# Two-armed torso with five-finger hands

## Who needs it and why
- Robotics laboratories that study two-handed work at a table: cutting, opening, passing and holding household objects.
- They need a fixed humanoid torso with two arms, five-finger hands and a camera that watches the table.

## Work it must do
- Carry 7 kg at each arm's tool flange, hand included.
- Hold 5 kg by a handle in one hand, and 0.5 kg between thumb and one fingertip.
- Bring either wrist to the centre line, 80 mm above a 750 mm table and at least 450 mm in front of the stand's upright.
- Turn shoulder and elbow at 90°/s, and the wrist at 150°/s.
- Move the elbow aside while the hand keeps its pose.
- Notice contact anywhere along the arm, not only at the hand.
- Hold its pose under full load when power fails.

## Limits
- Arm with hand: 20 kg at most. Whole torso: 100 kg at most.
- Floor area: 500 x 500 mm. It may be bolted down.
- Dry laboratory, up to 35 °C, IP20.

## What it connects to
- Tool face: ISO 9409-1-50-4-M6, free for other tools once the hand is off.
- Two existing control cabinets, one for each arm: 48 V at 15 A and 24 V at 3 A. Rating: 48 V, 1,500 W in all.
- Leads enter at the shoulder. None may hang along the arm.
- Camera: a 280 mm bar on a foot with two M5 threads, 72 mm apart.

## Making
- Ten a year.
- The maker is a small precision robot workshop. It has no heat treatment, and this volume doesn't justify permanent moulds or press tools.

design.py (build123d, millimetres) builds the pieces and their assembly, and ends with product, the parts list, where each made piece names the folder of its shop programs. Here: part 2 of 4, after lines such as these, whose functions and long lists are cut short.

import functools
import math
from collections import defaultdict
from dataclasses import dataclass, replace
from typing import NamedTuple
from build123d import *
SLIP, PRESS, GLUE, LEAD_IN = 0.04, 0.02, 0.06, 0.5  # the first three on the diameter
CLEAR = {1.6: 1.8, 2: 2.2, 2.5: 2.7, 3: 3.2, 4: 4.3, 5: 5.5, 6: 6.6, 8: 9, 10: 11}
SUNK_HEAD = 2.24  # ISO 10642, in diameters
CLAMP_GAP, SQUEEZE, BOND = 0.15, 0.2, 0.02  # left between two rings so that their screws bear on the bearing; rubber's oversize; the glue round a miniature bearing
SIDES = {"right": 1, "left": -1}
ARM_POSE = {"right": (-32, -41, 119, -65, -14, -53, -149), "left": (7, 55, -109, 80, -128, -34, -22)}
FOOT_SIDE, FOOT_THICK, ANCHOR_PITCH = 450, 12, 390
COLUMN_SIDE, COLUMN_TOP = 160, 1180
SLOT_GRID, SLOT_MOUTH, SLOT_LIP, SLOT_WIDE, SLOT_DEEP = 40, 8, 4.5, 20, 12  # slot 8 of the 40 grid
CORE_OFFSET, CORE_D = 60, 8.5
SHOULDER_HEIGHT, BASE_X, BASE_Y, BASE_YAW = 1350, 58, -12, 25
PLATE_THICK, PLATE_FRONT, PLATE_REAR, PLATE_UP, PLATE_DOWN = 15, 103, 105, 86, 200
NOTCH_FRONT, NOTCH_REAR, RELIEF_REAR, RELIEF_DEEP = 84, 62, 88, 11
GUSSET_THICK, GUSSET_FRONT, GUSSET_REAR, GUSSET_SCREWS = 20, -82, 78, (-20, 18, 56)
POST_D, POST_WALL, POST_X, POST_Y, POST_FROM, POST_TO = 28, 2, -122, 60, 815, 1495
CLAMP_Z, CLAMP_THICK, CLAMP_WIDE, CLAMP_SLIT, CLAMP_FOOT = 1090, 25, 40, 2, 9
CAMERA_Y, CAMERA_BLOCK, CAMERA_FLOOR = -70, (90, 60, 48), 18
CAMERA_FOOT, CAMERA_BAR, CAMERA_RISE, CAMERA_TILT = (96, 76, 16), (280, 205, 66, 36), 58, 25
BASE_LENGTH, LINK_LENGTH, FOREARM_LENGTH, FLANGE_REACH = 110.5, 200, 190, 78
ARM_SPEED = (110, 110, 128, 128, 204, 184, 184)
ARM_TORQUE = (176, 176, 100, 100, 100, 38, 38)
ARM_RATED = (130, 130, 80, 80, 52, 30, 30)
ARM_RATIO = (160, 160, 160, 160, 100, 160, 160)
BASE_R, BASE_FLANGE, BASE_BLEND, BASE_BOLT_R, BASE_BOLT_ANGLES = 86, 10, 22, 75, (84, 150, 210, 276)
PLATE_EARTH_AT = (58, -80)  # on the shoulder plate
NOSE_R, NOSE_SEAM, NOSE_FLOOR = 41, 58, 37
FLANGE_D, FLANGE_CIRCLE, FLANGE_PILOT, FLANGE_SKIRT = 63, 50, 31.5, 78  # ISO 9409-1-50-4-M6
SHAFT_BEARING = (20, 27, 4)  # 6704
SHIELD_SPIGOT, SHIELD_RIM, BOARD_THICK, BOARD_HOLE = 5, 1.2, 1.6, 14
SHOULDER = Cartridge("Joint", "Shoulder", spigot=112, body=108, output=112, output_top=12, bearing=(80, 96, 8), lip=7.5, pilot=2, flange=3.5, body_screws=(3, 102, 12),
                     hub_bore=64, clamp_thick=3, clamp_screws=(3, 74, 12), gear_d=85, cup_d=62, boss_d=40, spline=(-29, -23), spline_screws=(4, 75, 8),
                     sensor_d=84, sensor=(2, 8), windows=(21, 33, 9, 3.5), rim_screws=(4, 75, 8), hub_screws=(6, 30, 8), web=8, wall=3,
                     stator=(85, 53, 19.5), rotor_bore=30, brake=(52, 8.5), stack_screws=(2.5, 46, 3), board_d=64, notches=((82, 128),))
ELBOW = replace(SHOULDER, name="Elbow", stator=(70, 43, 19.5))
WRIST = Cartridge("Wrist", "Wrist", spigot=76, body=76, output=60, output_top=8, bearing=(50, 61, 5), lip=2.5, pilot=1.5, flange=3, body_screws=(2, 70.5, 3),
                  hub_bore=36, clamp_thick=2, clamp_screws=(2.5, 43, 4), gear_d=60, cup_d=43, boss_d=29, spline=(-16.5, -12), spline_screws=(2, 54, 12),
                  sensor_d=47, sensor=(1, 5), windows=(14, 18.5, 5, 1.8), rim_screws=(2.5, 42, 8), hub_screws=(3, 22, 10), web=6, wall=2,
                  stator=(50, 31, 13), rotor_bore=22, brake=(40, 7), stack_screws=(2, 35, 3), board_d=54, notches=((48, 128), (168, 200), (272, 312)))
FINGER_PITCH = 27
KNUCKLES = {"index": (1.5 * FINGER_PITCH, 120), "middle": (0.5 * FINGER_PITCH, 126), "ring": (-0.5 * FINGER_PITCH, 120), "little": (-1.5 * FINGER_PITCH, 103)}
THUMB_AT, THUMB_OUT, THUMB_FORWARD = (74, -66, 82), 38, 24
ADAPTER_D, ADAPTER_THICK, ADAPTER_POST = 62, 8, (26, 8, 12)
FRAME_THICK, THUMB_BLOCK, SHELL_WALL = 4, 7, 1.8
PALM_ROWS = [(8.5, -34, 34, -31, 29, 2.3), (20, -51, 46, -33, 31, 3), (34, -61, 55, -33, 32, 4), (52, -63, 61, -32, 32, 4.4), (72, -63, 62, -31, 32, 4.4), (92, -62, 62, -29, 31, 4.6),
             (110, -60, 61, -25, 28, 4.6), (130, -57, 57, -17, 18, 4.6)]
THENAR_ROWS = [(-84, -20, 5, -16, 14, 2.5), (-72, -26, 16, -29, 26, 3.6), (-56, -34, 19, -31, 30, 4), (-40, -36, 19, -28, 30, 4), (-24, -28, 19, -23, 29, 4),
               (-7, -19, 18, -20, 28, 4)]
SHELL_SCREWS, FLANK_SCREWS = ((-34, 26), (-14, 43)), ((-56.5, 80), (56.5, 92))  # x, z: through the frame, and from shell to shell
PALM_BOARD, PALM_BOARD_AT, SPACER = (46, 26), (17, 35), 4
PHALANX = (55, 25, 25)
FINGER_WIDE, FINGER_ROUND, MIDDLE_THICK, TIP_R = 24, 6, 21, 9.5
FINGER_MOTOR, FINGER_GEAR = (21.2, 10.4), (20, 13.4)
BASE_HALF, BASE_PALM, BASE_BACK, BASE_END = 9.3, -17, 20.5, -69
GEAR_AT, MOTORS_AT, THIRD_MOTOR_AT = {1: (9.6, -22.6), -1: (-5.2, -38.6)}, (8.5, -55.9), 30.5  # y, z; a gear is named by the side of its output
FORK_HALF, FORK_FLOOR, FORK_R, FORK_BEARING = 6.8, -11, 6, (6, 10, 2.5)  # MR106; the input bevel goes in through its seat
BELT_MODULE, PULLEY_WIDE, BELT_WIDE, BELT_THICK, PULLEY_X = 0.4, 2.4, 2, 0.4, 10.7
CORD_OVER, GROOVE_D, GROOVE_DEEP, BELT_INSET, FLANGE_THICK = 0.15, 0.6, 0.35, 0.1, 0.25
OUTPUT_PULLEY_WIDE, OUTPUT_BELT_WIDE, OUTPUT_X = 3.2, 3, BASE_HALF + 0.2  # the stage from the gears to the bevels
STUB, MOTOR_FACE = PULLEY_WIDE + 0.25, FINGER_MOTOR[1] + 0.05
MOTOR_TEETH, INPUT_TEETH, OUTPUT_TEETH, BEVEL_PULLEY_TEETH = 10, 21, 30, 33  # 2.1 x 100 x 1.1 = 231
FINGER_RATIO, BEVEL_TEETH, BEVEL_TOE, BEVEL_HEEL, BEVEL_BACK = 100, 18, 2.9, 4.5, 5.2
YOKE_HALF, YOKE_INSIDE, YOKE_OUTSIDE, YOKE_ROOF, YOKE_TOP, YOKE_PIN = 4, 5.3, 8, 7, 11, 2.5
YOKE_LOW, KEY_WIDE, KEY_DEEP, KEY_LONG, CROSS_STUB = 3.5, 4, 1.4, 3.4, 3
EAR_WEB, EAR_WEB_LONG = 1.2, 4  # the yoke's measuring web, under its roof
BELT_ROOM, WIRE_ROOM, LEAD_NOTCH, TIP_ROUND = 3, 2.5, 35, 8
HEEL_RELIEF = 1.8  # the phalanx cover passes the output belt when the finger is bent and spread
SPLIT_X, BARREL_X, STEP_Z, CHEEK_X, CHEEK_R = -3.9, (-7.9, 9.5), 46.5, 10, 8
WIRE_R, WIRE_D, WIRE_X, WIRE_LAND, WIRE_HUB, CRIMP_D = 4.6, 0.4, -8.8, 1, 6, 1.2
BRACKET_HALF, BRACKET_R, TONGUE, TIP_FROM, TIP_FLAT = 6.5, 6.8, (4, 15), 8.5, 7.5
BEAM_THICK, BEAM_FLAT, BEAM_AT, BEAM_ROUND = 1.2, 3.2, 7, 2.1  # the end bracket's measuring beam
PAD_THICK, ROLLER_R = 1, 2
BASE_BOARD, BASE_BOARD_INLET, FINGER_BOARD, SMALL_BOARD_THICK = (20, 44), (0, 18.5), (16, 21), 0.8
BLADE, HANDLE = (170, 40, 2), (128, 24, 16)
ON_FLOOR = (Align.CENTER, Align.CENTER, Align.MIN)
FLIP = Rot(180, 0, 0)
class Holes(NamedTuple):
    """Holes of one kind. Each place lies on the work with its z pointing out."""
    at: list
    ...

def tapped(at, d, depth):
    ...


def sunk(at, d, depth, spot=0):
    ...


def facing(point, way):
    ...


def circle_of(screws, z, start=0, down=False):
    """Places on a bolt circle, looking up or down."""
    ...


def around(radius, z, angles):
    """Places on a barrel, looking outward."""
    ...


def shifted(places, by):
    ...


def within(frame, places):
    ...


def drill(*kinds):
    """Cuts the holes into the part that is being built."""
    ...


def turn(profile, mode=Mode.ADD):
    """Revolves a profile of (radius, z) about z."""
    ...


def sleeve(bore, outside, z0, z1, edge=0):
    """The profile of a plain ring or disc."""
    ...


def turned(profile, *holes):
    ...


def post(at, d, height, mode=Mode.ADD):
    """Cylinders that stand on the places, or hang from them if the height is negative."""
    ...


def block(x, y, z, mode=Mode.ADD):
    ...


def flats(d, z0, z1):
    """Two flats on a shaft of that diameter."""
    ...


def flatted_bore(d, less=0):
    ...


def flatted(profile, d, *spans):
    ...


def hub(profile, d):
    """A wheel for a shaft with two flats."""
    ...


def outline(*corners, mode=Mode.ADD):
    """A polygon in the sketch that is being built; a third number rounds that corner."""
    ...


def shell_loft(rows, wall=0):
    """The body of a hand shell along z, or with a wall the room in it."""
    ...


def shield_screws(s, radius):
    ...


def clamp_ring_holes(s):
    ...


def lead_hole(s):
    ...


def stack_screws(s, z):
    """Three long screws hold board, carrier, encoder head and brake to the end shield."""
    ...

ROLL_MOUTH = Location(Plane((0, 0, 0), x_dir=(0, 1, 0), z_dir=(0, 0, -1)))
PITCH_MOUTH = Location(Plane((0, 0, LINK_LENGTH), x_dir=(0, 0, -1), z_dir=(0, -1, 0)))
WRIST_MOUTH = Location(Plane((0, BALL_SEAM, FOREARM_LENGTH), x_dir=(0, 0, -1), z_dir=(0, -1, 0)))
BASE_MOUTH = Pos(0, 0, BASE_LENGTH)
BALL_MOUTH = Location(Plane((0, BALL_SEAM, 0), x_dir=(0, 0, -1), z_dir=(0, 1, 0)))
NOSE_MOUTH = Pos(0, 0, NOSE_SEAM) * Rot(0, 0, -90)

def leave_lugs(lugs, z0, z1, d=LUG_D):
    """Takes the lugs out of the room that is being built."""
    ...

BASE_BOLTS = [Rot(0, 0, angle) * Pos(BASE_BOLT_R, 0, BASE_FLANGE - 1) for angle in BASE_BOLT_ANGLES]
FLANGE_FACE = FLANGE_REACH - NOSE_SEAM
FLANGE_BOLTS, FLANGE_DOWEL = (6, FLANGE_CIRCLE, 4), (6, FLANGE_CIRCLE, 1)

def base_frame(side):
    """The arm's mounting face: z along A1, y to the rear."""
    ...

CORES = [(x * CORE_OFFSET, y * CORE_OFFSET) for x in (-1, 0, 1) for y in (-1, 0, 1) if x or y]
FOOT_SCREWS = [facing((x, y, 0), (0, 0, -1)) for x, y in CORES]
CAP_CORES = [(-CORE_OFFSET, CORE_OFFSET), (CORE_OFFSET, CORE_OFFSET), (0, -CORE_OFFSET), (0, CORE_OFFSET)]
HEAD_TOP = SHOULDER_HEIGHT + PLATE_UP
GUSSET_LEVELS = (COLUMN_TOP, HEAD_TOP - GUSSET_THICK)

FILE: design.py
CAMERA_BLOCK_SCREWS = [(0, CAMERA_Y + 2), (0, CAMERA_Y + 20)]
CAMERA_SCREWS = [(-36, CAMERA_Y - 15), (36, CAMERA_Y - 15)]


def foot_plate_sketch():
    with BuildSketch() as plan:
        RectangleRounded(FOOT_SIDE, FOOT_SIDE, 30)
        with GridLocations(ANCHOR_PITCH, ANCHOR_PITCH, 2, 2):
            Circle(7, mode=Mode.SUBTRACT)
    return plan.sketch


def foot_plate_holes():
    return [sunk(FOOT_SCREWS, 10, FOOT_THICK + 1)]


def make_foot_plate():
    with BuildPart() as part:
        extrude(foot_plate_sketch(), FOOT_THICK)
        drill(*foot_plate_holes())
    return part.part


def column_section():
    face, mouth, wide = COLUMN_SIDE / 2, SLOT_MOUTH / 2, SLOT_WIDE / 2
    with BuildSketch() as slots:
        with GridLocations(0, SLOT_GRID, 1, 4):
            outline((face + 1, -mouth), (face + 1, mouth), (face - SLOT_LIP, mouth), (face - SLOT_LIP, wide), (face - 7, wide), (face - SLOT_DEEP, mouth + 0.5),
                    (face - SLOT_DEEP, -mouth - 0.5), (face - 7, -wide), (face - SLOT_LIP, -wide), (face - SLOT_LIP, -mouth))
    with BuildSketch() as void:
        Rectangle(COLUMN_SIDE - 2 * SLOT_DEEP - 9, COLUMN_SIDE - 2 * SLOT_DEEP - 9)
        with Locations(*CORES):
            RectangleRounded(CORE_D + 10, CORE_D + 10, 5, mode=Mode.SUBTRACT)
    with BuildSketch() as section:
        RectangleRounded(COLUMN_SIDE, COLUMN_SIDE, 4)
        with PolarLocations(0, 4):
            add(slots.sketch, mode=Mode.SUBTRACT)
        add(void.sketch, mode=Mode.SUBTRACT)
        with Locations(*CORES):
            Circle(CORE_D / 2, mode=Mode.SUBTRACT)
    return section.sketch


def column_holes():
    return [tapped(shifted(FOOT_SCREWS, -FOOT_THICK), 10, 27), tapped([Pos(x, y, COLUMN_TOP) for x, y in CAP_CORES], 10, 27)]


def make_column():
    with BuildPart() as part:
        extrude(Pos(0, 0, FOOT_THICK) * column_section(), COLUMN_TOP - FOOT_THICK)
        for holes in column_holes():
            post(holes.at, holes.d, -holes.tap, Mode.SUBTRACT)
    return part.part


def plate_screws(side, levels=GUSSET_LEVELS):
    return [Pos(side * (level + GUSSET_THICK / 2 - SHOULDER_HEIGHT), y, 0) for level in levels for y in GUSSET_SCREWS]


def shoulder_plate_holes(side):
    legs = [Pos(-side * (PLATE_DOWN - 14), y, 0) for y in (9 - PLATE_FRONT, PLATE_REAR - 9)]
    return [sunk(plate_screws(side), 6, PLATE_THICK + 1), tapped(shifted(BASE_BOLTS, 1 - BASE_FLANGE), 8, PLATE_THICK + 2.5), Holes(legs, 6.6, PLATE_THICK + 1),
            tapped([Pos(*PLATE_EARTH_AT)], 4, 8.5)]


def shoulder_plate(side):
    """Stands on the column, its two legs astride the corner. x is up on the right plate and down on the left."""
    top, low, notch = side * PLATE_UP, -side * PLATE_DOWN, side * (COLUMN_TOP - SHOULDER_HEIGHT)
    with BuildPart() as part:
        with BuildSketch():
            outline((top, -PLATE_FRONT, 3), (top, PLATE_REAR, 3), (low, PLATE_REAR, 3), (low, NOTCH_REAR + 6), (notch, NOTCH_REAR + 6, 6.5), (notch, -NOTCH_FRONT - 5, 6.5), (low, -NOTCH_FRONT - 5), (low, -PLATE_FRONT, 3))
        extrude(amount=-PLATE_THICK)
        with BuildSketch(Plane.XY.offset(-PLATE_THICK)):
            outline((notch, 0), (notch, RELIEF_REAR + 3, 6.5), (low - side, RELIEF_REAR + 3), (low - side, 0))
        extrude(amount=RELIEF_DEEP, mode=Mode.SUBTRACT)
        drill(*shoulder_plate_holes(side))
    return part.part


def make_right_shoulder_plate():
    return shoulder_plate(1)


def make_left_shoulder_plate():
    return shoulder_plate(-1)


def gusset_holes(level):
    sides = tapped([base_frame(side) * at for side in SIDES.values() for at in shifted(plate_screws(side, [level]), -PLATE_THICK)], 6, 17)
    if level == COLUMN_TOP:
        return [sides, Holes([Pos(x, y, level + GUSSET_THICK) for x, y in CAP_CORES], CLEAR[10], GUSSET_THICK + 1)]
    return [sides, tapped([Pos(x, y, HEAD_TOP) for x, y in CAMERA_BLOCK_SCREWS], 6, 14)]


def gusset(level):
    """The wedge between the shoulder plates."""
    def half(y, less=0):
        return BASE_X + (y - BASE_Y) * math.tan(math.radians(BASE_YAW)) - (PLATE_THICK + less) / math.cos(math.radians(BASE_YAW))

    with BuildPart() as part:
        with BuildSketch(Plane.XY.offset(level)):
            outline(*[(side * half(y), y, 3) for side, y in ((1, GUSSET_FRONT), (1, GUSSET_REAR), (-1, GUSSET_REAR), (-1, GUSSET_FRONT))])
            outline(*[(side * half(y, 25), y, 8) for side, y in ((1, -10), (1, 44), (-1, 44), (-1, -10))], mode=Mode.SUBTRACT)
        extrude(amount=GUSSET_THICK)
        drill(*gusset_holes(level))
    return part.part


def make_column_cap():
    return gusset(GUSSET_LEVELS[0])


def make_head_plate():
    return gusset(GUSSET_LEVELS[1])


def camera_bracket_holes():
    return [Holes([Pos(x, y, HEAD_TOP + CAMERA_FLOOR) for x, y in CAMERA_BLOCK_SCREWS], CLEAR[6], 19), Holes([Pos(x, y, HEAD_TOP + CAMERA_BLOCK[2]) for x, y in CAMERA_SCREWS], CLEAR[5], CAMERA_BLOCK[2] + 1)]


def make_camera_bracket():
    with BuildPart() as part:
        with BuildSketch(Plane((0, CAMERA_Y, HEAD_TOP))):
            RectangleRounded(*CAMERA_BLOCK[:2], 8)
        extrude(amount=CAMERA_BLOCK[2])
        with BuildSketch(Plane((0, CAMERA_Y, HEAD_TOP + CAMERA_FLOOR))):
            RectangleRounded(56, CAMERA_BLOCK[1] - 8, 8)
        extrude(amount=CAMERA_BLOCK[2], mode=Mode.SUBTRACT)
        drill(*camera_bracket_holes())
    return part.part


CAMERA = Pos(0, CAMERA_Y, HEAD_TOP + CAMERA_BLOCK[2])
CAMERA_HEAD = Pos(0, -12, CAMERA_RISE) * Rot(CAMERA_TILT, 0, 0)
CAMERA_HOLES = Holes([Pos(x, y - CAMERA_Y, 0) * FLIP for x, y in CAMERA_SCREWS], 5, 10)


def camera_foot():
    """The foot and the tapped plate that it clips onto are drawn as one."""
    with BuildPart() as part:
        with BuildSketch():
            RectangleRounded(*CAMERA_FOOT[:2], 8)
        extrude(amount=CAMERA_FOOT[2], taper=12)
        Cylinder(11, CAMERA_RISE, align=ON_FLOOR)
        split(bisect_by=Plane(CAMERA_HEAD * Pos(0, 0, -CAMERA_BAR[3] / 2)), keep=Keep.BOTTOM)
        drill(CAMERA_HOLES)
    return part.part


def camera_bar():
    """Projector, colour lens and infrared lens look along -y."""
    front, rear, deep, high = CAMERA_BAR
    with BuildPart() as part:
        with BuildSketch():
            outline((-front / 2, -deep / 2, 4), (front / 2, -deep / 2, 4), (rear / 2, deep / 2, 8), (-rear / 2, deep / 2, 8))
        extrude(amount=high / 2, both=True)
        fillet(part.edges().filter_by(Plane.XY), 3)
        post([facing((x, -deep / 2, 0), (0, -1, 0)) for x in (-62, -12, 13)], 17, -2, Mode.SUBTRACT)
    return part.part


CLAMP_MIDDLE = CLAMP_Z + CLAMP_THICK / 2
CLAMP_BOLT = facing((-COLUMN_SIDE / 2 - CLAMP_FOOT, POST_Y - SLOT_GRID, CLAMP_MIDDLE), (-1, 0, 0))
PINCH_SCREW = facing((POST_X - CLAMP_WIDE / 2 - 5, POST_Y - 8, CLAMP_MIDDLE), (0, -1, 0))


def post_clamp_holes():
    return [Holes([CLAMP_BOLT], CLEAR[8], CLAMP_FOOT + 1), Holes([PINCH_SCREW], CLEAR[5], 7.2), tapped(shifted([PINCH_SCREW], -9), 5, 10)]


def make_post_clamp():
    """A slit collar on a foot that is bolted to a slot of the column."""
    face, half = -COLUMN_SIDE / 2, CLAMP_WIDE / 2
    with BuildPart() as part:
        with BuildSketch(Plane((0, POST_Y, CLAMP_Z))):
            outline((face, half), (POST_X - half, half, 5), (POST_X - half, 8, 5.5), (POST_X - half - 11, 8), (POST_X - half - 11, -8), (POST_X - half + 4, -8, 5.5), (POST_X - half + 16, -half),
                    (face - CLAMP_FOOT, -half, 6), (face - CLAMP_FOOT, -SLOT_GRID - 11, 3), (face, -SLOT_GRID - 11))
            with Locations((POST_X, 0)):
                Circle(POST_D / 2, mode=Mode.SUBTRACT)
                Rectangle(CLAMP_WIDE, CLAMP_SLIT, align=(Align.MAX, Align.CENTER), mode=Mode.SUBTRACT)
        extrude(amount=CLAMP_THICK)
        drill(*post_clamp_holes())
    return part.part


def make_post():
    return turned(sleeve(POST_D - 2 * POST_WALL, POST_D, 0, POST_TO - POST_FROM))


def post_cap_profile():
    return [(0, 6), (18, 6, 2), (18, -16, 1), (POST_D / 2 + GLUE, -16, LEAD_IN), (POST_D / 2 + GLUE, 0), (0, 0)]


def make_post_cap():
    return turned(post_cap_profile())


def slot_nut():
    with BuildPart() as part:
        with BuildSketch(Plane.YZ):
            outline((-7, 0), (7, 0), (7, -3), (4, -6.5), (-4, -6.5), (-7, -3))
        extrude(amount=11, both=True)
        Hole(4)
    return part.part


# ================================================================ finger
def across(x, y=0, z=0, side=1):
    """A place whose z runs along the finger's x axis, toward that side."""
    return Location(Plane((x, y, z), x_dir=(0, 1, 0), z_dir=(side, 0, 0)))


def tip_r(teeth):
    """The belt's cord lies on the pitch circle, just over the teeth."""
    return BELT_MODULE * teeth / 2 - CORD_OVER


def roller_at(side):
    """The tension roller touches the back of the output belt near its middle."""
    y, z = GEAR_AT[side]
    off = ((tip_r(OUTPUT_TEETH) + tip_r(BEVEL_PULLEY_TEETH)) / 2 + BELT_THICK + ROLLER_R + 0.02) / math.hypot(y, z)
    share = 0.57
    return across(side * BASE_HALF, share * y + z * off, share * z - y * off, side)


GEAR_FACE = BASE_HALF - 2.1  # the potentiometer lies between the gear and its output pulley
BASE_SCREWS = [facing((x, BASE_PALM, z), (0, -1, 0)) for x in (-6.5, 6.5) for z in (-52, -64)]
BOARD_SEAT, BOARD_MIDDLE = BASE_BACK + 0.8, -39
BASE_BOARD_SCREWS = [facing((0, BOARD_SEAT, BOARD_MIDDLE + z), (0, 1, 0)) for z in (-5.5, 5.5)]
SET_SCREW_TIPS = [facing((3, GEAR_AT[1][0] - FINGER_GEAR[0] / 2, GEAR_AT[1][1]), (0, -1, 0)), facing((-4, GEAR_AT[-1][0] + FINGER_GEAR[0] / 2, GEAR_AT[-1][1]), (0, 1, 0)),
                  *[facing((x, MOTORS_AT[0], MOTORS_AT[1] - FINGER_MOTOR[0] / 2), (0, 0, -1)) for x in (-5, 5)]]


def thenar_screw(side):
    return across(side * BASE_HALF, -7, -58, side)


def finger_base_holes():
    return [tapped([thenar_screw(side) for side in (1, -1)], 2, 5), tapped(BASE_SCREWS, 2, 6), tapped(BASE_BOARD_SCREWS, 1.6, 3.8), Holes([roller_at(side) for side in (1, -1)], 2, 4, ream=True),
            Holes(shifted(SET_SCREW_TIPS[:2], 4), 2, 5.8, tap=5, spot=(2.5, 13)), tapped(shifted(SET_SCREW_TIPS[2:], 2.5), 2, 3.5)]


def make_finger_base():
    """Holds two motors back to back, two gears, and the differential in its fork."""
    with BuildPart() as part:
        with BuildSketch(Plane.YZ):
            outline((FORK_R, 0), (FORK_R, FORK_FLOOR, 4.2), (BASE_BACK, FORK_FLOOR, 9.5), (BASE_BACK, BOARD_MIDDLE + 12), (BOARD_SEAT, BOARD_MIDDLE + 8), (BOARD_SEAT, BOARD_MIDDLE - 8),
                    (BASE_BACK, BOARD_MIDDLE - 12), (BASE_BACK, BASE_END, 9), (BASE_PALM, BASE_END, 1), (BASE_PALM, -30, 8), (-12.5, -15.5, 3), (-FORK_R, FORK_FLOOR, 4.2), (-FORK_R, 0))
            Circle(FORK_R)
            Circle(FORK_BEARING[1] / 2, mode=Mode.SUBTRACT)
            with Locations(MOTORS_AT):
                Circle(FINGER_MOTOR[0] / 2, mode=Mode.SUBTRACT)
            with Locations(*GEAR_AT.values()):
                Circle(FINGER_GEAR[0] / 2 - 1, mode=Mode.SUBTRACT)
        extrude(amount=BASE_HALF, both=True)
        post([across(side * (GEAR_FACE - FINGER_GEAR[1]), *at, side) for side, at in GEAR_AT.items()], FINGER_GEAR[0], 2 * BASE_HALF, Mode.SUBTRACT)
        block((-FORK_HALF, FORK_HALF), (BASE_PALM, BASE_BACK), (FORK_FLOOR, FORK_R), Mode.SUBTRACT)
        drill(*finger_base_holes())
    return part.part


def teeth_sketch(teeth, rings, plane=Plane.XY):
    """A toothed outline with a tooth on x; each ring is a radius and the share of the pitch that the tooth fills there."""
    flank = [(r, -share / 2) for r, share in rings] + [(r, share / 2) for r, share in rings[::-1]]
    with BuildSketch(plane) as sketch:
        Polygon(*[(r * math.cos(2 * math.pi * (k + t) / teeth), r * math.sin(2 * math.pi * (k + t) / teeth)) for k in range(teeth) for r, t in flank], align=None)
    return sketch.sketch


PULLEYS = {"Input pulley": (INPUT_TEETH, 3, PULLEY_WIDE), "Output pulley": (OUTPUT_TEETH, 4, OUTPUT_PULLEY_WIDE), "Bevel pulley": (BEVEL_PULLEY_TEETH, 5, OUTPUT_PULLEY_WIDE)}  # teeth, bore, width


def pulley_grooves(teeth, wide):
    """Round grooves for the belt's teeth."""
    return Holes(circle_of((0, 2 * (tip_r(teeth) - GROOVE_DEEP) + GROOVE_D, teeth), wide), GROOVE_D, wide + 0.3)


def pulley(teeth, bore, wide):
    with BuildPart() as part:
        Cylinder(tip_r(teeth), wide, align=ON_FLOOR)
        drill(pulley_grooves(teeth, wide))
        extrude(flatted_bore(bore), wide, mode=Mode.SUBTRACT)
    return part.part


def make_input_pulley():
    return pulley(*PULLEYS["Input pulley"])


def make_output_pulley():
    return pulley(*PULLEYS["Output pulley"])


def make_bevel_pulley():
    return pulley(*PULLEYS["Bevel pulley"])


def cross_shaft_profile():
    stub, boss, end = (CROSS_STUB - SLIP) / 2, BEVEL_TOE - 0.05, FORK_HALF - 0.5
    return [(0, -end), (stub, -end, 0.3), (stub, -boss), (2.3, -boss), (2.3, boss), (stub, boss), (stub, end, 0.3), (0, end)]


def cross_shaft_holes():
    return [Holes(around(2.3, 0, [0]), YOKE_PIN + SLIP, 5.5, ream=True)]


def make_cross_shaft():
    return turned(cross_shaft_profile(), *cross_shaft_holes())


YOKE_SCREWS = [facing((0, y, YOKE_ROOF), (0, 0, -1)) for y in (-2.25, 2.25)]


def yoke_holes():
    return [sunk(YOKE_SCREWS, 2, 4.5), Holes([facing((0, YOKE_OUTSIDE, 0), (0, 1, 0))], YOKE_PIN, 2 * YOKE_OUTSIDE + 1, ream=True)]


def make_sensor_yoke():
    """The driven bevel's flats lie in the slot of one ear; the other is thinned to a web, whose gauge reads the knuckle's flexion torque."""
    with BuildPart() as part:
        with BuildSketch(Plane.XZ):
            outline((-YOKE_HALF, YOKE_TOP), (YOKE_HALF, YOKE_TOP), (YOKE_HALF, -YOKE_LOW, 2), (-YOKE_HALF, -YOKE_LOW, 2))
        extrude(amount=YOKE_OUTSIDE, both=True)
        block((-YOKE_HALF, YOKE_HALF), (-YOKE_INSIDE, YOKE_INSIDE), (-YOKE_HALF, YOKE_ROOF), Mode.SUBTRACT)
        block((-YOKE_HALF, YOKE_HALF), (EAR_WEB - YOKE_OUTSIDE, -YOKE_INSIDE), (YOKE_ROOF - EAR_WEB_LONG, YOKE_ROOF), Mode.SUBTRACT)
        with BuildSketch(Plane.XY.offset(KEY_LONG)):
            with Locations((0, YOKE_INSIDE + KEY_DEEP - 2)):
                RectangleRounded(KEY_WIDE + SLIP, 4, 0.8)
        extrude(amount=-8, mode=Mode.SUBTRACT)
        drill(*yoke_holes())
    return part.part


COVER_SEATS = [across(-9.9, y, z, -1) for y, z in ((6.5, 14.5), (-7.2, 43))]


def phalanx_blank(x0, x1, relief=0):
    """The first phalanx between two planes: a hood over the knuckle, rounded flanks, and the barrel of the middle joint."""
    half = FINGER_WIDE / 2
    with BuildSketch(Plane.YZ.offset(x0)) as side:
        outline((-half, YOKE_TOP + relief, 2), (YOKE_OUTSIDE + 1.8, YOKE_TOP, 2.1), (YOKE_OUTSIDE + 1.8, -2), (half, -2, 1.5), (half, PHALANX[0]), (-half, PHALANX[0]))
        with Locations((0, PHALANX[0])):
            Circle(half)
    extrude(side.sketch, x1 - x0)
    round_flanks(FINGER_WIDE)
    for x in ((-half, BARREL_X[0]), (BARREL_X[1], half)):
        block(x, (-half, half), (STEP_Z, PHALANX[0] + half), Mode.SUBTRACT)


def round_flanks(thick):
    with BuildSketch(Plane.XY.offset(-10)) as section:
        RectangleRounded(FINGER_WIDE, thick, FINGER_ROUND)
    extrude(section.sketch, 80, mode=Mode.INTERSECT)


def first_phalanx_holes():
    return [tapped(shifted(YOKE_SCREWS, YOKE_ROOF - YOKE_TOP), 2, 5), tapped(shifted(COVER_SEATS, -6), 1.6, 4.8)]


def make_first_phalanx():
    with BuildPart() as part:
        phalanx_blank(SPLIT_X, FINGER_WIDE / 2)
        post([across(SPLIT_X, 0, THIRD_MOTOR_AT)], *FINGER_MOTOR, Mode.SUBTRACT)
        post([across(SPLIT_X, 0, PHALANX[0])], FINGER_GEAR[0], FINGER_GEAR[1] - 1, Mode.SUBTRACT)
        post([across(SPLIT_X, 0, PHALANX[0])], 16.4, FINGER_WIDE, Mode.SUBTRACT)
        drill(*first_phalanx_holes())
    return part.part


COVER_FLOOR, BOARD_RELIEF, FINGER_BOARD_AT = -10, 0.5, 28.7


def pulley_stub(z, long):
    """The seat of a wire pulley, with two flats."""
    extrude(across(BARREL_X[0], 0, z, -1) * flatted_bore(WIRE_HUB, SLIP), long)


def phalanx_cover_holes():
    return [Holes(COVER_SEATS, CLEAR[1.6], 6.5, spot=(3.3, 3))]


def make_phalanx_cover():
    """Shuts the third motor and gear into their seats, and hides their belt and board."""
    with BuildPart() as part:
        phalanx_blank(-FINGER_WIDE / 2, SPLIT_X, HEEL_RELIEF)
        pulley_stub(PHALANX[0], CHEEK_X + BARREL_X[0])
        post([across(BARREL_X[0], 0, PHALANX[0], -1)], 5 - SLIP, FINGER_WIDE / 2 + BARREL_X[0])
        with BuildSketch(Plane.YZ.offset(SPLIT_X)):
            outline((-2.5, 5), (2.5, 5), (5.6, PHALANX[0]), (-5.6, PHALANX[0]))
            with Locations((0, PHALANX[0])):
                Circle(5.6)
            with Locations((-FINGER_WIDE / 2, LEAD_NOTCH)):
                Rectangle(FINGER_WIDE, 4.6)
        extrude(amount=-BELT_ROOM, mode=Mode.SUBTRACT)
        with BuildSketch(Plane.YZ.offset(SPLIT_X)):
            with Locations((0, FINGER_BOARD_AT)):
                RectangleRounded(FINGER_BOARD[0] + 0.6, FINGER_BOARD[1] + 0.6, 2.2)
        extrude(amount=COVER_FLOOR - SPLIT_X, mode=Mode.SUBTRACT)
        with BuildSketch(Plane.YZ.offset(COVER_FLOOR)):  # the board lies on its rim only
            with Locations((0, FINGER_BOARD_AT)):
                RectangleRounded(FINGER_BOARD[0] - 1.2, FINGER_BOARD[1] - 1.2, 2.2)
        extrude(amount=-BOARD_RELIEF, mode=Mode.SUBTRACT)
        drill(*phalanx_cover_holes())
    return part.part


CHEEK_SCREWS = [across(-FINGER_WIDE / 2 + 0.4, 5.2, z, -1) for z in (13.4, 17.4)]


def cheek_sketch(x):
    with BuildSketch(Plane.YZ.offset(x)) as side:
        with Locations((0, PHALANX[1] / 2)):
            SlotCenterToCenter(PHALANX[1], 2 * CHEEK_R, rotation=90)
    return side.sketch


def cheek_seats(x, first=8):
    return [Holes([across(x, 0, z, -1)], d, 3.2, ream=True) for z, d in ((0, first), (PHALANX[1], 6))]


def middle_phalanx_holes():
    return [tapped(shifted(CHEEK_SCREWS, -1.6), 1.6, 4.2), *cheek_seats(CHEEK_X, 7)]

def make_middle_phalanx():
    """The driven cheek and the bridge; the coupling wires cross under the bridge's end."""
    back = MIDDLE_THICK / 2
    with BuildPart() as part:
        with BuildSketch(Plane.YZ.offset(-CHEEK_X)):
            outline((-CHEEK_R, 12.6), (0, 12.6), (3, 8), (back, 8), (back, 24), (3, 24), (0, 15.3, 2.1), (-CHEEK_R, 15.3))
            Circle(FINGER_WIDE / 2 + 0.6, mode=Mode.SUBTRACT)
            with Locations((0, PHALANX[1])):
                Circle(BRACKET_R + 0.6, mode=Mode.SUBTRACT)
        extrude(amount=CHEEK_X + FINGER_WIDE / 2)
        extrude(cheek_sketch(CHEEK_X), FINGER_WIDE / 2 - CHEEK_X)
        block((-CHEEK_X, WIRE_ROOM - CHEEK_X), (-back, 3.2), (0, PHALANX[1]), Mode.SUBTRACT)
        with BuildSketch(Plane.XY.offset(-10)):
            outline((-FINGER_WIDE, -back), (FINGER_WIDE / 2, -back, FINGER_ROUND), (FINGER_WIDE / 2, back, FINGER_ROUND), (-FINGER_WIDE, back))
        extrude(amount=50, mode=Mode.INTERSECT)
        drill(*middle_phalanx_holes())
        extrude(Plane.YZ * flatted_bore(8), FINGER_WIDE, mode=Mode.SUBTRACT)
    return part.part


def middle_cheek_holes():
    return [sunk(CHEEK_SCREWS, 1.6, 2, spot=1), *cheek_seats(-FINGER_WIDE / 2)]


def make_middle_cheek():
    with BuildPart() as part:
        extrude(cheek_sketch(-FINGER_WIDE / 2), FINGER_WIDE / 2 - CHEEK_X)
        round_flanks(MIDDLE_THICK)
        drill(*middle_cheek_holes())
    return part.part


TIP_SUNK = 0.3  # the screw's head lies under the round back
TIP_SCREW = facing((0, TIP_R, 12.2), (0, 1, 0))


def end_bracket_holes():
    return [Holes([across(WIRE_X - WIRE_LAND, side=-1)], 3, BRACKET_HALF - WIRE_X + WIRE_LAND + 1, ream=True), tapped(shifted([TIP_SCREW], TONGUE[0] / 2 - TIP_R), 2, TONGUE[0] + 1)]


def make_end_bracket():
    """The neck of its tongue is the bending beam of the end joint's torque sensor."""
    with BuildPart() as part:
        with BuildSketch(Plane.YZ):
            Circle(BRACKET_R)
            Rectangle(TONGUE[0] - SLIP, TONGUE[1], align=(Align.CENTER, Align.MIN))
            with Locations([(side * (BEAM_THICK / 2 + BEAM_ROUND), BEAM_AT) for side in (1, -1)]):
                SlotCenterToCenter(BEAM_FLAT, 2 * BEAM_ROUND, rotation=90, mode=Mode.SUBTRACT)
        extrude(amount=BRACKET_HALF, both=True)
        post([across(0, side=-1)], WIRE_HUB + 1, -BARREL_X[0])
        pulley_stub(0, BARREL_X[0] - WIRE_X + WIRE_LAND)
        drill(*end_bracket_holes())
    return part.part


def fingertip_holes():
    return [Holes([TIP_SCREW], CLEAR[2], TIP_R - 1, sink=SUNK_HEAD * 2 + 2 * TIP_SUNK)]


def make_fingertip():
    with BuildPart() as part:
        with BuildSketch(Plane.XZ):
            outline((0, TIP_FROM), (TIP_R, TIP_FROM), (TIP_R, PHALANX[2], TIP_ROUND), (0, PHALANX[2]))
        revolve(axis=Axis.Z)
        split(bisect_by=Plane.XZ.offset(TIP_FLAT), keep=Keep.BOTTOM)
        with BuildSketch(Plane.XY.offset(TIP_FROM)):
            RectangleRounded(2 * BRACKET_HALF + 3.4, TONGUE[0], 1.6)
        extrude(amount=TONGUE[1] - TIP_FROM, mode=Mode.SUBTRACT)
        drill(*fingertip_holes())
    return part.part


def pad(wide, long):
    with BuildPart() as part:
        with BuildSketch():
            RectangleRounded(wide, long, 3)
        extrude(amount=PAD_THICK)
    return part.part


def make_fingertip_pad():
    return pad(10, 11)


def make_grip_pad():
    return pad(12, 26)


def small_board(size, thick, holes=(), d=0):
    with BuildPart() as part:
        with BuildSketch():
            RectangleRounded(*size, 2)
            for at in holes:
                with Locations(at):
                    Circle(d / 2, mode=Mode.SUBTRACT)
        extrude(amount=thick)
    return part.part


BASE_BOARD_HOLES = [(0, at.position.Z - BOARD_MIDDLE) for at in BASE_BOARD_SCREWS]
PALM_BOARD_HOLES = [(side * (PALM_BOARD[0] / 2 - 3.5), 0) for side in (1, -1)]


def make_finger_base_board():
    return small_board(BASE_BOARD, SMALL_BOARD_THICK, BASE_BOARD_HOLES, CLEAR[1.6])


def make_finger_board():
    return small_board(FINGER_BOARD, SMALL_BOARD_THICK)


def make_palm_board():
    return small_board(PALM_BOARD, BOARD_THICK, PALM_BOARD_HOLES, CLEAR[2])


# ---------------------------------------------------------------- bought parts of the finger, each along z from its front face
def finger_motor():
    d, long = FINGER_MOTOR
    return turned([(0, -long), (d / 2 - 0.01, -long), (d / 2 - 0.01, 0), (1.05, 0), (1.05, -5), (9.8, -5), (9.8, 0.8 - long), (0, 0.8 - long)])


def finger_motor_rotor():
    r, rear = (2 - SLIP) / 2, 0.9 - FINGER_MOTOR[1]
    return flatted([(0, rear), (9.5, rear), (9.5, -5.1), (r, -5.1), (r, STUB), (0, STUB)], 2, (STUB - PULLEY_WIDE, STUB))


def motor_pulley():
    """Its flange keeps the belt on."""
    with BuildPart() as part:
        add(pulley(MOTOR_TEETH, 2, PULLEY_WIDE))
        turn(sleeve(2.5, 2 * (tip_r(MOTOR_TEETH) + 2 * BELT_THICK), PULLEY_WIDE - FLANGE_THICK, PULLEY_WIDE))
    return part.part


def tension_roller():
    """Turning the eccentric stud sets the belt, and the flange keeps it on; stud and roller are drawn as one."""
    stud, flange, top = 1 + PRESS / 2, ROLLER_R + BELT_THICK, OUTPUT_X + OUTPUT_PULLEY_WIDE + FLANGE_THICK - BASE_HALF
    return turned([(0, -3), (stud, -3), (stud, 0), (stud + 0.4, 0), (stud + 0.4, 0.2), (ROLLER_R, 0.2), (ROLLER_R, top - FLANGE_THICK), (flange, top - FLANGE_THICK), (flange, top), (0, top)])


def finger_gear_case():
    """The circular spline, with the bearings of both shafts."""
    r, long = FINGER_GEAR[0] / 2 - 0.01, FINGER_GEAR[1]
    return turned([(4.05, 0), (8, 0), (8, -1), (r, -1), (r, -long), (1.55, -long), (1.55, 2 - long), (7, 2 - long), (7, -3), (4.05, -3)])


def finger_flexspline(stub, long, seat=PULLEY_WIDE):
    r = (stub - SLIP) / 2
    return flatted([(0, long), (r, long), (r, -0.1), (4.01, -0.1), (4.01, -3.05), (6.9, -3.05), (6.9, -11), (6.5, -11), (6.5, -4), (0, -4)], stub, (long - seat, long))


def finger_wave_generator(long):
    r, rear = (3 - SLIP) / 2, -FINGER_GEAR[1]
    return flatted([(0, -8), (6.45, -8), (6.45, rear + 2.05), (r, rear + 2.05), (r, rear - long), (0, rear - long)], 3, (rear - long, rear - long + PULLEY_WIDE))


def bevel(kind):
    """A mitre gear of module 0.5 with its apex at the origin: with a long hub (input), with a key across its back (driven), or plain (idler); the flanks are facets."""
    rings = [(0.86, 0.53), (1, 0.42), (1.11, 0.23)]  # radius for each millimetre from the apex
    with BuildPart() as part:
        loft([teeth_sketch(BEVEL_TEETH, [(r * z, share) for r, share in rings], Plane.XY.offset(z)) for z in (BEVEL_TOE, BEVEL_HEEL)], ruled=True)
        turn(sleeve(0, FORK_BEARING[0] + 0.8, BEVEL_HEEL, FORK_HALF) if kind == "input" else sleeve(0, 6.4, BEVEL_HEEL, BEVEL_BACK))
        if kind == "input":
            turn(sleeve(0, FORK_BEARING[0] - BOND, FORK_HALF, OUTPUT_X))
            turn(sleeve(0, 5 - BOND, OUTPUT_X, OUTPUT_X + OUTPUT_PULLEY_WIDE))
            flats(5, OUTPUT_X, OUTPUT_X + OUTPUT_PULLEY_WIDE)
        if kind == "driven":
            with BuildSketch(Plane.YZ):
                outline((-KEY_WIDE / 2, BEVEL_HEEL), (KEY_WIDE / 2, BEVEL_HEEL), (KEY_WIDE / 2, YOKE_INSIDE + KEY_DEEP, 0.8), (-KEY_WIDE / 2, YOKE_INSIDE + KEY_DEEP, 0.8))
            extrude(amount=KEY_LONG - 0.2, both=True)
        post([Pos(0, 0, 0)], {"input": CROSS_STUB, "driven": YOKE_PIN, "idler": YOKE_PIN + SLIP}[kind], FORK_HALF, Mode.SUBTRACT)
    return part.part


def belt(teeth, other, span, wide=BELT_WIDE):
    """The back of a toothed belt round two pulleys that lie along x; its teeth are left off."""
    with BuildPart() as part:
        with BuildSketch():
            for extra, mode in ((BELT_THICK, Mode.ADD), (0, Mode.SUBTRACT)):
                a, b = tip_r(teeth) + extra, tip_r(other) + extra
                sin = (a - b) / span
                cos = math.sqrt(1 - sin * sin)
                with BuildLine():
                    ThreePointArc((a * sin, a * cos), (-a, 0), (a * sin, -a * cos))
                    Line((a * sin, -a * cos), (span + b * sin, -b * cos))
                    ThreePointArc((span + b * sin, -b * cos), (span + b, 0), (span + b * sin, b * cos))
                    Line((span + b * sin, b * cos), (a * sin, a * cos))
                make_face(mode=mode)
        extrude(amount=wide)
    return part.part


def coupling_wires():
    """Two wires that cross between equal pulleys; they are drawn as one loop without their crimps."""
    half = PHALANX[1] / 2
    sin = (WIRE_R + WIRE_D / 2) / half
    cos = math.sqrt(1 - sin * sin)
    with BuildPart() as part:
        with BuildSketch():
            for r, mode in ((WIRE_R + WIRE_D, Mode.ADD), (WIRE_R, Mode.SUBTRACT)):
                for centre, way in ((0, 1), (2 * half, -1)):
                    with BuildLine():
                        ends = [(centre + way * r * sin, side * way * r * cos) for side in (1, -1)]
                        ThreePointArc(ends[0], (centre - way * r, 0), ends[1])
                        Polyline(ends[1], (centre + way * r / sin, 0), ends[0])
                    make_face(mode=mode)
        extrude(amount=WIRE_D / 2, both=True)
    return part.part


def wire_pulley_profile(bore=0):
    """About the plane of the wires: a rim on the inner side, and the cheek on the outer."""
    seat = WIRE_X - BARREL_X[0]
    return [(bore / 2, seat), (WIRE_R + 0.8, seat), (WIRE_R + 0.8, -0.3), (WIRE_R, -0.3), (WIRE_R, WIRE_LAND), (bore / 2, WIRE_LAND)]


def wire_pulley_holes():
    """The wires' crimp slides in from the side and lies captive."""
    return [Holes([Pos(WIRE_R - CRIMP_D / 3, 0, WIRE_X - BARREL_X[0]) * FLIP], CRIMP_D, 2.2)]


def make_wire_pulley():
    with BuildPart() as part:
        add(hub(wire_pulley_profile(), WIRE_HUB))
        drill(*wire_pulley_holes())
    return part.part


# ================================================================ palm; side is 1 for the right hand and -1 for the left
def knuckle_frame(finger, side=1):
    if finger == "thumb":
        return Pos(side * THUMB_AT[0], *THUMB_AT[1:]) * Rot(0, side * THUMB_OUT, 0) * Rot(THUMB_FORWARD, 0, 0) * Rot(0, 0, -side * 90)
    return Pos(side * KNUCKLES[finger][0], 0, KNUCKLES[finger][1])


def handed(part, side):
    return part if side > 0 else mirror(part, Plane.YZ)


FRAME_Y = BASE_PALM - FRAME_THICK
FRAME_SCREWS = [facing((x, FRAME_Y, ADAPTER_THICK + 6), (0, -1, 0)) for x in (-9, 0, 9)]
ADAPTER_BOLTS = circle_of(FLANGE_BOLTS, ADAPTER_THICK)


def hand_adapter_profile():
    pilot, top = (FLANGE_PILOT - SLIP) / 2, ADAPTER_THICK + ADAPTER_POST[2]
    return [(7, -4, LEAD_IN), (pilot, -4, LEAD_IN), (pilot, 0), (ADAPTER_D / 2, 0, LEAD_IN), (ADAPTER_D / 2, top), (7, top)]


def hand_adapter_holes():
    return [sunk(ADAPTER_BOLTS, 6, ADAPTER_THICK + 1), Holes(circle_of(FLANGE_DOWEL, ADAPTER_THICK, 45), 6, ADAPTER_THICK + 1, ream=True), tapped(shifted(FRAME_SCREWS, -FRAME_THICK), 4, ADAPTER_POST[1] + 1.5)]


def make_hand_adapter():
    with BuildPart() as part:
        turn(hand_adapter_profile())
        with BuildSketch(Plane.XY.offset(ADAPTER_THICK)):
            Circle(ADAPTER_D)
            with Locations((0, BASE_PALM + ADAPTER_POST[1] / 2)):
                Rectangle(*ADAPTER_POST[:2], mode=Mode.SUBTRACT)
        extrude(amount=ADAPTER_POST[2], mode=Mode.SUBTRACT)
        drill(*hand_adapter_holes())
    return part.part


def block_frame(side):
    """The thumb block stands square on the palm frame: its y is the hand's, and the thumb lies on its face x = 0."""
    return Pos(side * THUMB_AT[0], 0, THUMB_AT[2]) * Rot(0, side * THUMB_OUT, 0) * Pos(side * BASE_PALM, 0, -53)


def block_feet(side):
    return [facing((-side * THUMB_BLOCK / 2, FRAME_Y, z), (0, 1, 0)) for z in (-11, -1)]


def thumb_screws(side):
    return within(block_frame(side).inverse() * knuckle_frame("thumb", side), shifted(BASE_SCREWS, THUMB_BLOCK))


def thumb_block_holes(side):
    return [sunk(thumb_screws(side), 2, THUMB_BLOCK + 0.5), tapped(block_feet(side), 3, 6)]


def thumb_block(side):
    with BuildPart() as part:
        with BuildSketch(Plane.YZ):
            outline((FRAME_Y, -15), (FRAME_Y, 13), (-45, 13, 4), (-55, 6, 4), (-50, -12, 4), (-38, -15))
        extrude(amount=-side * THUMB_BLOCK)
        drill(*thumb_block_holes(side))
    return part.part


def make_right_thumb_block():
    return thumb_block(1)


def make_left_thumb_block():
    return thumb_block(-1)


def palm_board_frame(side):
    return Location(Plane((side * PALM_BOARD_AT[0], BASE_PALM + SPACER, PALM_BOARD_AT[1]), x_dir=(-1, 0, 0), z_dir=(0, 1, 0)))


def shell_screws(side):
    return [facing((side * x, FRAME_Y, z), (0, -1, 0)) for x, z in SHELL_SCREWS]


def flank_screws(side):
    """x points to the wall."""
    return [Location(Plane((side * x, BASE_PALM - 3, z), x_dir=(side * x, 0, 0), z_dir=(0, -1, 0))) for x, z in FLANK_SCREWS]


def palm_frame_holes(side):
    through = FRAME_THICK + 0.5
    return [sunk([knuckle_frame(finger, side) * at for finger in KNUCKLES for at in shifted(BASE_SCREWS, FRAME_THICK)], 2, through), Holes(FRAME_SCREWS, CLEAR[4], through),
            Holes(shell_screws(side), CLEAR[3], through), sunk(within(block_frame(side), shifted(block_feet(side), FRAME_THICK)), 3, through),
            tapped([palm_board_frame(side) * Pos(*at, -SPACER) for at in PALM_BOARD_HOLES], 2, FRAME_THICK + 1)]


def palm_frame_sketch(side):
    with BuildSketch() as plan:
        outline(*[(side * x, z, 3) for x, z in ((-18, ADAPTER_THICK), (18, ADAPTER_THICK), (42, 30), (51, 50), (51, 84), (-26, 84), (-51, 68), (-51, 35), (-38, 21))])
    return plan.sketch


def palm_frame(side):
    with BuildPart() as part:
        extrude(Plane.XZ.offset(-BASE_PALM) * palm_frame_sketch(side), FRAME_THICK)
        drill(*palm_frame_holes(side))
    return part.part


def make_right_palm_frame():
    return palm_frame(1)


def make_left_palm_frame():
    return palm_frame(-1)


@functools.cache
def palm_skin(wall=0):
    """The body of the palm, which ends in a step at each knuckle."""
    steps = [(x + way * FINGER_PITCH / 2, z + 1 - wall) for x, z in KNUCKLES.values() for way in (1, -1)]
    steps = [(x - math.copysign(wall, x - 1), z) for x, z in steps]
    with BuildPart() as part:
        add(shell_loft(PALM_ROWS, wall))
        with BuildSketch(Plane.XZ):
            outline((70, 0), (70, steps[0][1]), *steps[1:-1], (-70, steps[-1][1]), (-70, 0))
        extrude(amount=50, both=True, mode=Mode.INTERSECT)
    return part.part


@functools.cache
def palm_shells():
    """Both shells of the right hand, before they are parted."""
    with BuildPart() as room:
        add(palm_skin(SHELL_WALL))
        post(shell_screws(1), 10, 30, Mode.SUBTRACT)
        post(shifted(shell_screws(1), -FRAME_THICK), 7, -60, Mode.SUBTRACT)
        leave_lugs(flank_screws(1), -9, 0, 5.2)
    with BuildPart() as part:
        add(palm_skin())
        split(bisect_by=Plane.XY.offset(PALM_ROWS[0][0] + 0.2))
        add(room.part, mode=Mode.SUBTRACT)
        with BuildSketch(Plane.XZ.offset(-14.5)):  # room for the fingers to bend and spread
            index, little = KNUCKLES["index"][1] - 15, KNUCKLES["little"][1] - 15
            outline((70, index), (-14, index, 4), (-22, little, 4), (-70, little), (-70, 140), (70, 140))
        extrude(amount=60, mode=Mode.SUBTRACT)
        for x, y in ((-FINGER_PITCH, 37.2), (0, 37.4), (FINGER_PITCH, 37.2)):  # flutes between the fingers
            post([Pos(x, y, 10)], 12, 110, Mode.SUBTRACT)
        drill(Holes(shifted(shell_screws(1), 2), CLEAR[3], 2.5, spot=(6.4, 20)), Holes(shifted(shell_screws(1), -FRAME_THICK), 2.3, 10),
              Holes(flank_screws(1), 2.4, 1.85, spot=(4.7, 15)), Holes(flank_screws(1), 1.8, 7.5))
    return part.part


def back_shell(side):
    with BuildPart() as part:
        add(palm_shells())
        split(bisect_by=Plane.XZ.offset(-BASE_PALM + 1), keep=Keep.BOTTOM)
    return handed(part.part, side)


def palm_shell(side):
    with BuildPart() as part:
        add(palm_shells())
        split(bisect_by=Plane.XZ.offset(-BASE_PALM + 1.2), keep=Keep.TOP)
        with BuildSketch(Plane(block_frame(1) * Pos(16, FRAME_Y, 2) * Rot(90, 0, 0))):  # the thumb's window
            RectangleRounded(50, 36, 2)
        extrude(amount=30, mode=Mode.SUBTRACT)
        with BuildSketch(Plane.XZ.offset(-FRAME_Y)):  # a key reaches the three screws that the hand comes off by
            with Locations((0, ADAPTER_THICK)):
                RectangleRounded(ADAPTER_POST[0] + 1, 20, 3)
        extrude(amount=30, mode=Mode.SUBTRACT)
    return handed(part.part, side)


def thumb_shell(side):
    """The ball of the thumb: a sleeve round its base that meets the palm shell."""
    frame = knuckle_frame("thumb")
    with BuildPart() as room:
        add(shell_loft(THENAR_ROWS, SHELL_WALL))
        split(bisect_by=Plane.XY.offset(THENAR_ROWS[0][0] + SHELL_WALL))
        post([thenar_screw(1)], 7, 20, Mode.SUBTRACT)
    with BuildPart() as sleeve_part:
        add(shell_loft(THENAR_ROWS))
        split(bisect_by=Plane.XY.offset(THENAR_ROWS[-1][0] - 1), keep=Keep.BOTTOM)
        add(room.part, mode=Mode.SUBTRACT)
        block((-40, 40), (-40, -4), (-16, 0), Mode.SUBTRACT)
        drill(Holes(shifted([thenar_screw(1)], 2), 2.4, 3, spot=(4.4, 15)), Holes(shifted(BASE_SCREWS, 20), 4.8, 20))
    with BuildPart() as part:
        add(frame * sleeve_part.part)
        add(shell_loft(PALM_ROWS, -0.4), mode=Mode.SUBTRACT)
    return handed(part.part, side)


def make_right_back_shell():
    return back_shell(1)


def make_left_back_shell():
    return back_shell(-1)


def make_right_palm_shell():
    return palm_shell(1)


def make_left_palm_shell():
    return palm_shell(-1)


def make_right_thumb_shell():
    return thumb_shell(1)


def make_left_thumb_shell():
    return thumb_shell(-1)


def knife_blade():
    long, wide, thick = BLADE
    with BuildPart() as part:
        with BuildSketch(Plane.XZ):
            with BuildLine():
                Spline((0, -0.4 * wide), (0.4 * long, -wide / 2), (0.8 * long, -0.38 * wide), (long, 0), (0.8 * long, 0.38 * wide), (0.4 * long, wide / 2), (0, 0.4 * wide))
                Line((0, 0.4 * wide), (0, -0.4 * wide))
            make_face()
        extrude(amount=thick, both=True)
        with BuildSketch(Plane.YZ):  # the bevel of the edge
            outline((-thick / 2, -wide), (thick / 2, -wide), (thick / 2, 4), (0.1, wide / 2 + 1), (-0.1, wide / 2 + 1), (-thick / 2, 4))
        extrude(amount=long + 1, mode=Mode.INTERSECT)
    return part.part


def knife_handle():
    with BuildPart() as part:
        with BuildSketch(Plane.YZ):
            RectangleRounded(HANDLE[2], HANDLE[1], 6)
        extrude(amount=-HANDLE[0])
    return part.part


# ================================================================ layout: where each copy stands, what it moves with, and how it goes in
places, bodies = defaultdict(list), defaultdict(list, stand=[])
joins, joints, couples, drives, cables, tools = [], [], [], [], [], []
SCREW_NAMES = {"ISO4762": "Cap screw M", "ISO10642": "Sunk screw M", "ISO4026": "Set screw M", "TAPPING": "Tapping screw "}


def point(frame, *at):
    return [round(v, 3) for v in (frame * Pos(*at)).position]


def way(frame, *along):
    return [round(v, 6) for v in ((frame * Pos(*along or (0, 0, 1))).position - frame.position).normalized()]


def fit(piece, body, at=Location()):
    places[piece].append(at)
    bodies[body].append(f"{piece}-{len(places[piece])}")
    return bodies[body][-1]


def put(copy, frame, travel):
    """A step: the copy comes along the frame's z, from above or, with a negative travel, from below."""
    return {"put": [copy] if isinstance(copy, str) else copy, "from": way(frame, 0, 0, travel), "travel": abs(travel)}


def sidestep(copy, frame, aside):
    """A step for a pulley or belt under the first phalanx: it comes up beside the base, and is then pushed on."""
    return {"put": [copy], "path": [[(OUTPUT_PULLEY_WIDE + 0.6) * v for v in way(frame)], [80 * v for v in way(aside, 0, 0, -1)]]}


def group(name, steps, frame, travel):
    return [{"group": name, "steps": steps}, put("@" + name, frame, travel)]


def screws(standard, d, length, body, seats, clear=2):
    """Fits the screws and gives their steps, one for each direction."""
    steps = {}
    for at in seats:
        steps.setdefault(tuple(round(v, 3) for v in way(at)), put([], at, length + clear))["put"].append(fit(f"{SCREW_NAMES[standard]}{d}x{length}", body, at))
    return list(steps.values())


def join(how, first, *others):
    joins.extend([other, first, how] for other in others)


def hinge(name, on, moves, frame, limits=None, pose=0):
    joints.append({"name": name, "type": "hinge", "on": on, "moves": moves, "at": point(frame), "axis": way(frame), **({"range": [v - pose for v in limits]} if limits else {})})


def bearing(piece, outer_body, inner_body, at):
    return [fit(f"{piece} outer ring", outer_body, at), fit(f"{piece} inner ring", inner_body, at)]


def via(body, frame, *marks):
    """Points of a cable's way, each a place and a direction in the frame."""
    return [[body, point(frame, *mark[:3]), way(frame, *mark[3:])] for mark in marks]


def cable(d, colour, *parts):
    cables.append({"d": d, "finish": f"{colour} rubber", "through": [mark for part in parts for mark in part]})


def dispense(piece, body, at, on):
    """A step for gap filler, which cures on the copy under it."""
    filler = fit(piece, body, at)
    join("glue", on, filler)
    return {"put": [filler], "in_place": "poured"}


def cooled_board(s, body, seam, length, travel):
    """The steps for carrier, gap filler and drive board, and their screws of that length."""
    carrier = fit(f"{s.family} board carrier", body, seam)
    return [put(carrier, seam, -travel), dispense(f"{s.family} gap filler", body, seam, carrier), put(fit(f"{s.family} drive board", body, seam * Pos(0, 0, s.board_z) * FLIP), seam, -travel),
            *screws("ISO4762", s.stack_screws[0], length, body, within(seam, stack_screws(s, s.board_z - BOARD_THICK)))]


def cartridge(name, axis, s, fixed, moving, seam, out, has_board=True):
    """One arm joint, built on the bench: motor, gear, output bearing, torque sensor, brake, encoders and board."""
    kin, spin, large = s.family, f"{name} rotor", s is not WRIST
    housing, shield, ring = fit(f"{s.name} motor housing", fixed, seam), fit(f"{s.name} end shield", fixed, seam), fit(f"{kin} bearing housing", fixed, seam)
    motor = [fit(f"{s.name} stator", fixed, seam), fit(f"{s.name} rotor", spin, seam)]
    shaft, seals = fit(f"{kin} motor shaft", spin, seam), [fit("Shaft seal", fixed, seam * Pos(0, 0, s.web_z + SHAFT_BEARING[2]))] if large else []
    front, rear = (bearing("Shaft bearing", fixed, spin, seam * Pos(0, 0, z)) for z in (s.web_z, s.end_z))
    gear = "Forearm" if ARM_RATIO[axis] == 100 else kin
    spline, wave, cup = fit(f"{gear} circular spline", fixed, seam), fit(f"{gear} wave generator", spin, seam), fit(f"{gear} flexspline", moving, out)
    roller = bearing(f"{kin} cross-roller", fixed, moving, seam * Pos(0, 0, s.bearing_z))
    output, clamp, sensor, tube = (fit(f"{kin} {piece}", moving, out) for piece in ("output ring", "clamp ring", "torque sensor", "centre tube"))
    gauge_r = sum(s.windows[:2]) / 2
    gauges = [fit("Strain gauge", moving, out * Pos(side * gauge_r, 0, s.sensor[1])) for side in (1, -1)]
    stopper = [fit(f"{kin} brake", fixed, seam), fit(f"{kin} brake disc", spin, seam)]
    motor_ring, link_ring = fit("Motor encoder ring", spin, seam * Pos(0, 0, s.brake_z - 2)), fit("Link encoder ring", moving, out * Pos(0, 0, s.encoder_z + 0.1))
    join("glue", housing, motor[0])
    join("glue", shaft, motor[1], motor_ring, wave, stopper[1])  # flats carry the torque of the last two; the brake's disc floats on its glued hub
    join("glue", sensor, tube, *gauges)
    join("glue", tube, link_ring)
    join("press", shaft, front[1], rear[1])
    join("press", housing, *seals, front[0])
    bush = fit("Lead grommet", fixed, seam * lead_hole(s))
    join("press", shield, rear[0], bush)
    hinge(spin, fixed, spin, seam)
    couples.append({"follows": spin, "drive": name, "ratio": ARM_RATIO[axis] * (1 if axis == 1 else -1), "between": [wave, cup], "unit": True})
    drives.append({"joint": name, "by": motor, "rated": ARM_RATED[axis], "peak": ARM_TORQUE[axis], "speed": ARM_SPEED[axis], "brake": True})
    steps = [put(housing, seam, 10), put(motor[0], seam, -30),
             *group(f"{name} shaft", [put(shaft, seam, 10), put(motor[1], seam, 45), put(front, seam, 25), put(rear, seam, -25)], seam, -55),
             put(shield, seam, -25), put(bush, seam, -10), *screws("ISO10642", 2, 6, fixed, within(seam, shield_screws(s, s.stator[0] / 2 + s.wall))),
             put(stopper, seam, -20), put(motor_ring, seam, -10), *(put(seal, seam, 25) for seal in seals), put(wave, seam, 20), put(spline, seam, 20),
             *screws("ISO4762", s.spline_screws[0], 10 if large else 8, fixed, within(seam, circle_of(s.spline_screws, s.spline[1], 30))), put(cup, seam, 20),
             *([] if large else [put(fit("Wrist centring ring", fixed, seam), seam, 20)]),
             *group(f"{name} output", [put(ring, seam, 10), put(roller, seam, -15), put(output, seam, 25), put(clamp, seam, -10),
                                       *screws("ISO10642", s.clamp_screws[0], 8 if large else 6, moving, within(out, clamp_ring_holes(s)[0].at))], seam, 30),
             *screws(*(("ISO4762", 3, 8) if large else ("ISO10642", 2, 8)), fixed, within(seam, circle_of(s.body_screws, s.flange_z, down=True))),
             *group(f"{name} sensor", [put(sensor, seam, 10), put(tube, seam, -15), put(gauges, seam, 5)], seam, 15 - s.encoder_z),
             *screws("ISO4762", s.rim_screws[0], 12 if large else 8, moving, within(out, circle_of(s.rim_screws, s.sensor[1]))),
             *screws("ISO4762", s.hub_screws[0], 12 if large else 8, moving, within(out, circle_of(s.hub_screws, s.sensor[1]))),
             put(link_ring, seam, -10), put(fit(f"{kin} encoder head", fixed, seam), seam, -10)]
    if has_board:
        steps += [dispense(f"{kin} foot filler", fixed, seam, shield), *cooled_board(s, fixed, seam, 22 if large else 20, 20)]
    else:
        steps += screws("ISO4762", 2, 16, fixed, within(seam, stack_screws(s, s.encoder_z)))
    return group(name, steps, seam, 12 - s.board_z)


def arm_frames(hand):
    """The frame of each of the eight links, with the mouth that it begins at and the mouth that it ends at."""
    q, base = ARM_POSE[hand], base_frame(SIDES[hand])
    reach = Pos(0, 0, LINK_LENGTH)
    one = base * BASE_MOUTH * Rot(0, 0, q[0])
    upper = one * reach * Rot(0, q[1], 0) * reach
    lower = upper * Rot(0, 0, q[2]) * reach * Rot(0, q[3], 0) * reach
    wrist = lower * Rot(0, 0, q[4]) * Pos(0, 0, FOREARM_LENGTH) * Rot(0, q[5], 0)
    return [(base, None, BASE_MOUTH), (one, ROLL_MOUTH, PITCH_MOUTH), (upper * FLIP, PITCH_MOUTH, ROLL_MOUTH), (upper * Rot(0, 0, q[2] + 180), ROLL_MOUTH, PITCH_MOUTH),
            (lower * Rot(0, 180, 0), PITCH_MOUTH, ROLL_MOUTH), (lower * Rot(0, 0, q[4] + 180), ROLL_MOUTH, WRIST_MOUTH), (wrist * Rot(0, 0, 180), BALL_MOUTH, NOSE_MOUTH),
            (wrist * Pos(0, 0, NOSE_SEAM) * Rot(0, 0, q[6]), FLIP, Pos(0, 0, FLANGE_FACE))]


ARM_LINKS = ("Arm base", "Curved link", "Curved link", "Curved link", "Curved link", "Forearm link", "Wrist ball", "Tool flange")
ARM_JOINTS = (SHOULDER, SHOULDER, ELBOW, ELBOW, ELBOW, WRIST, WRIST)
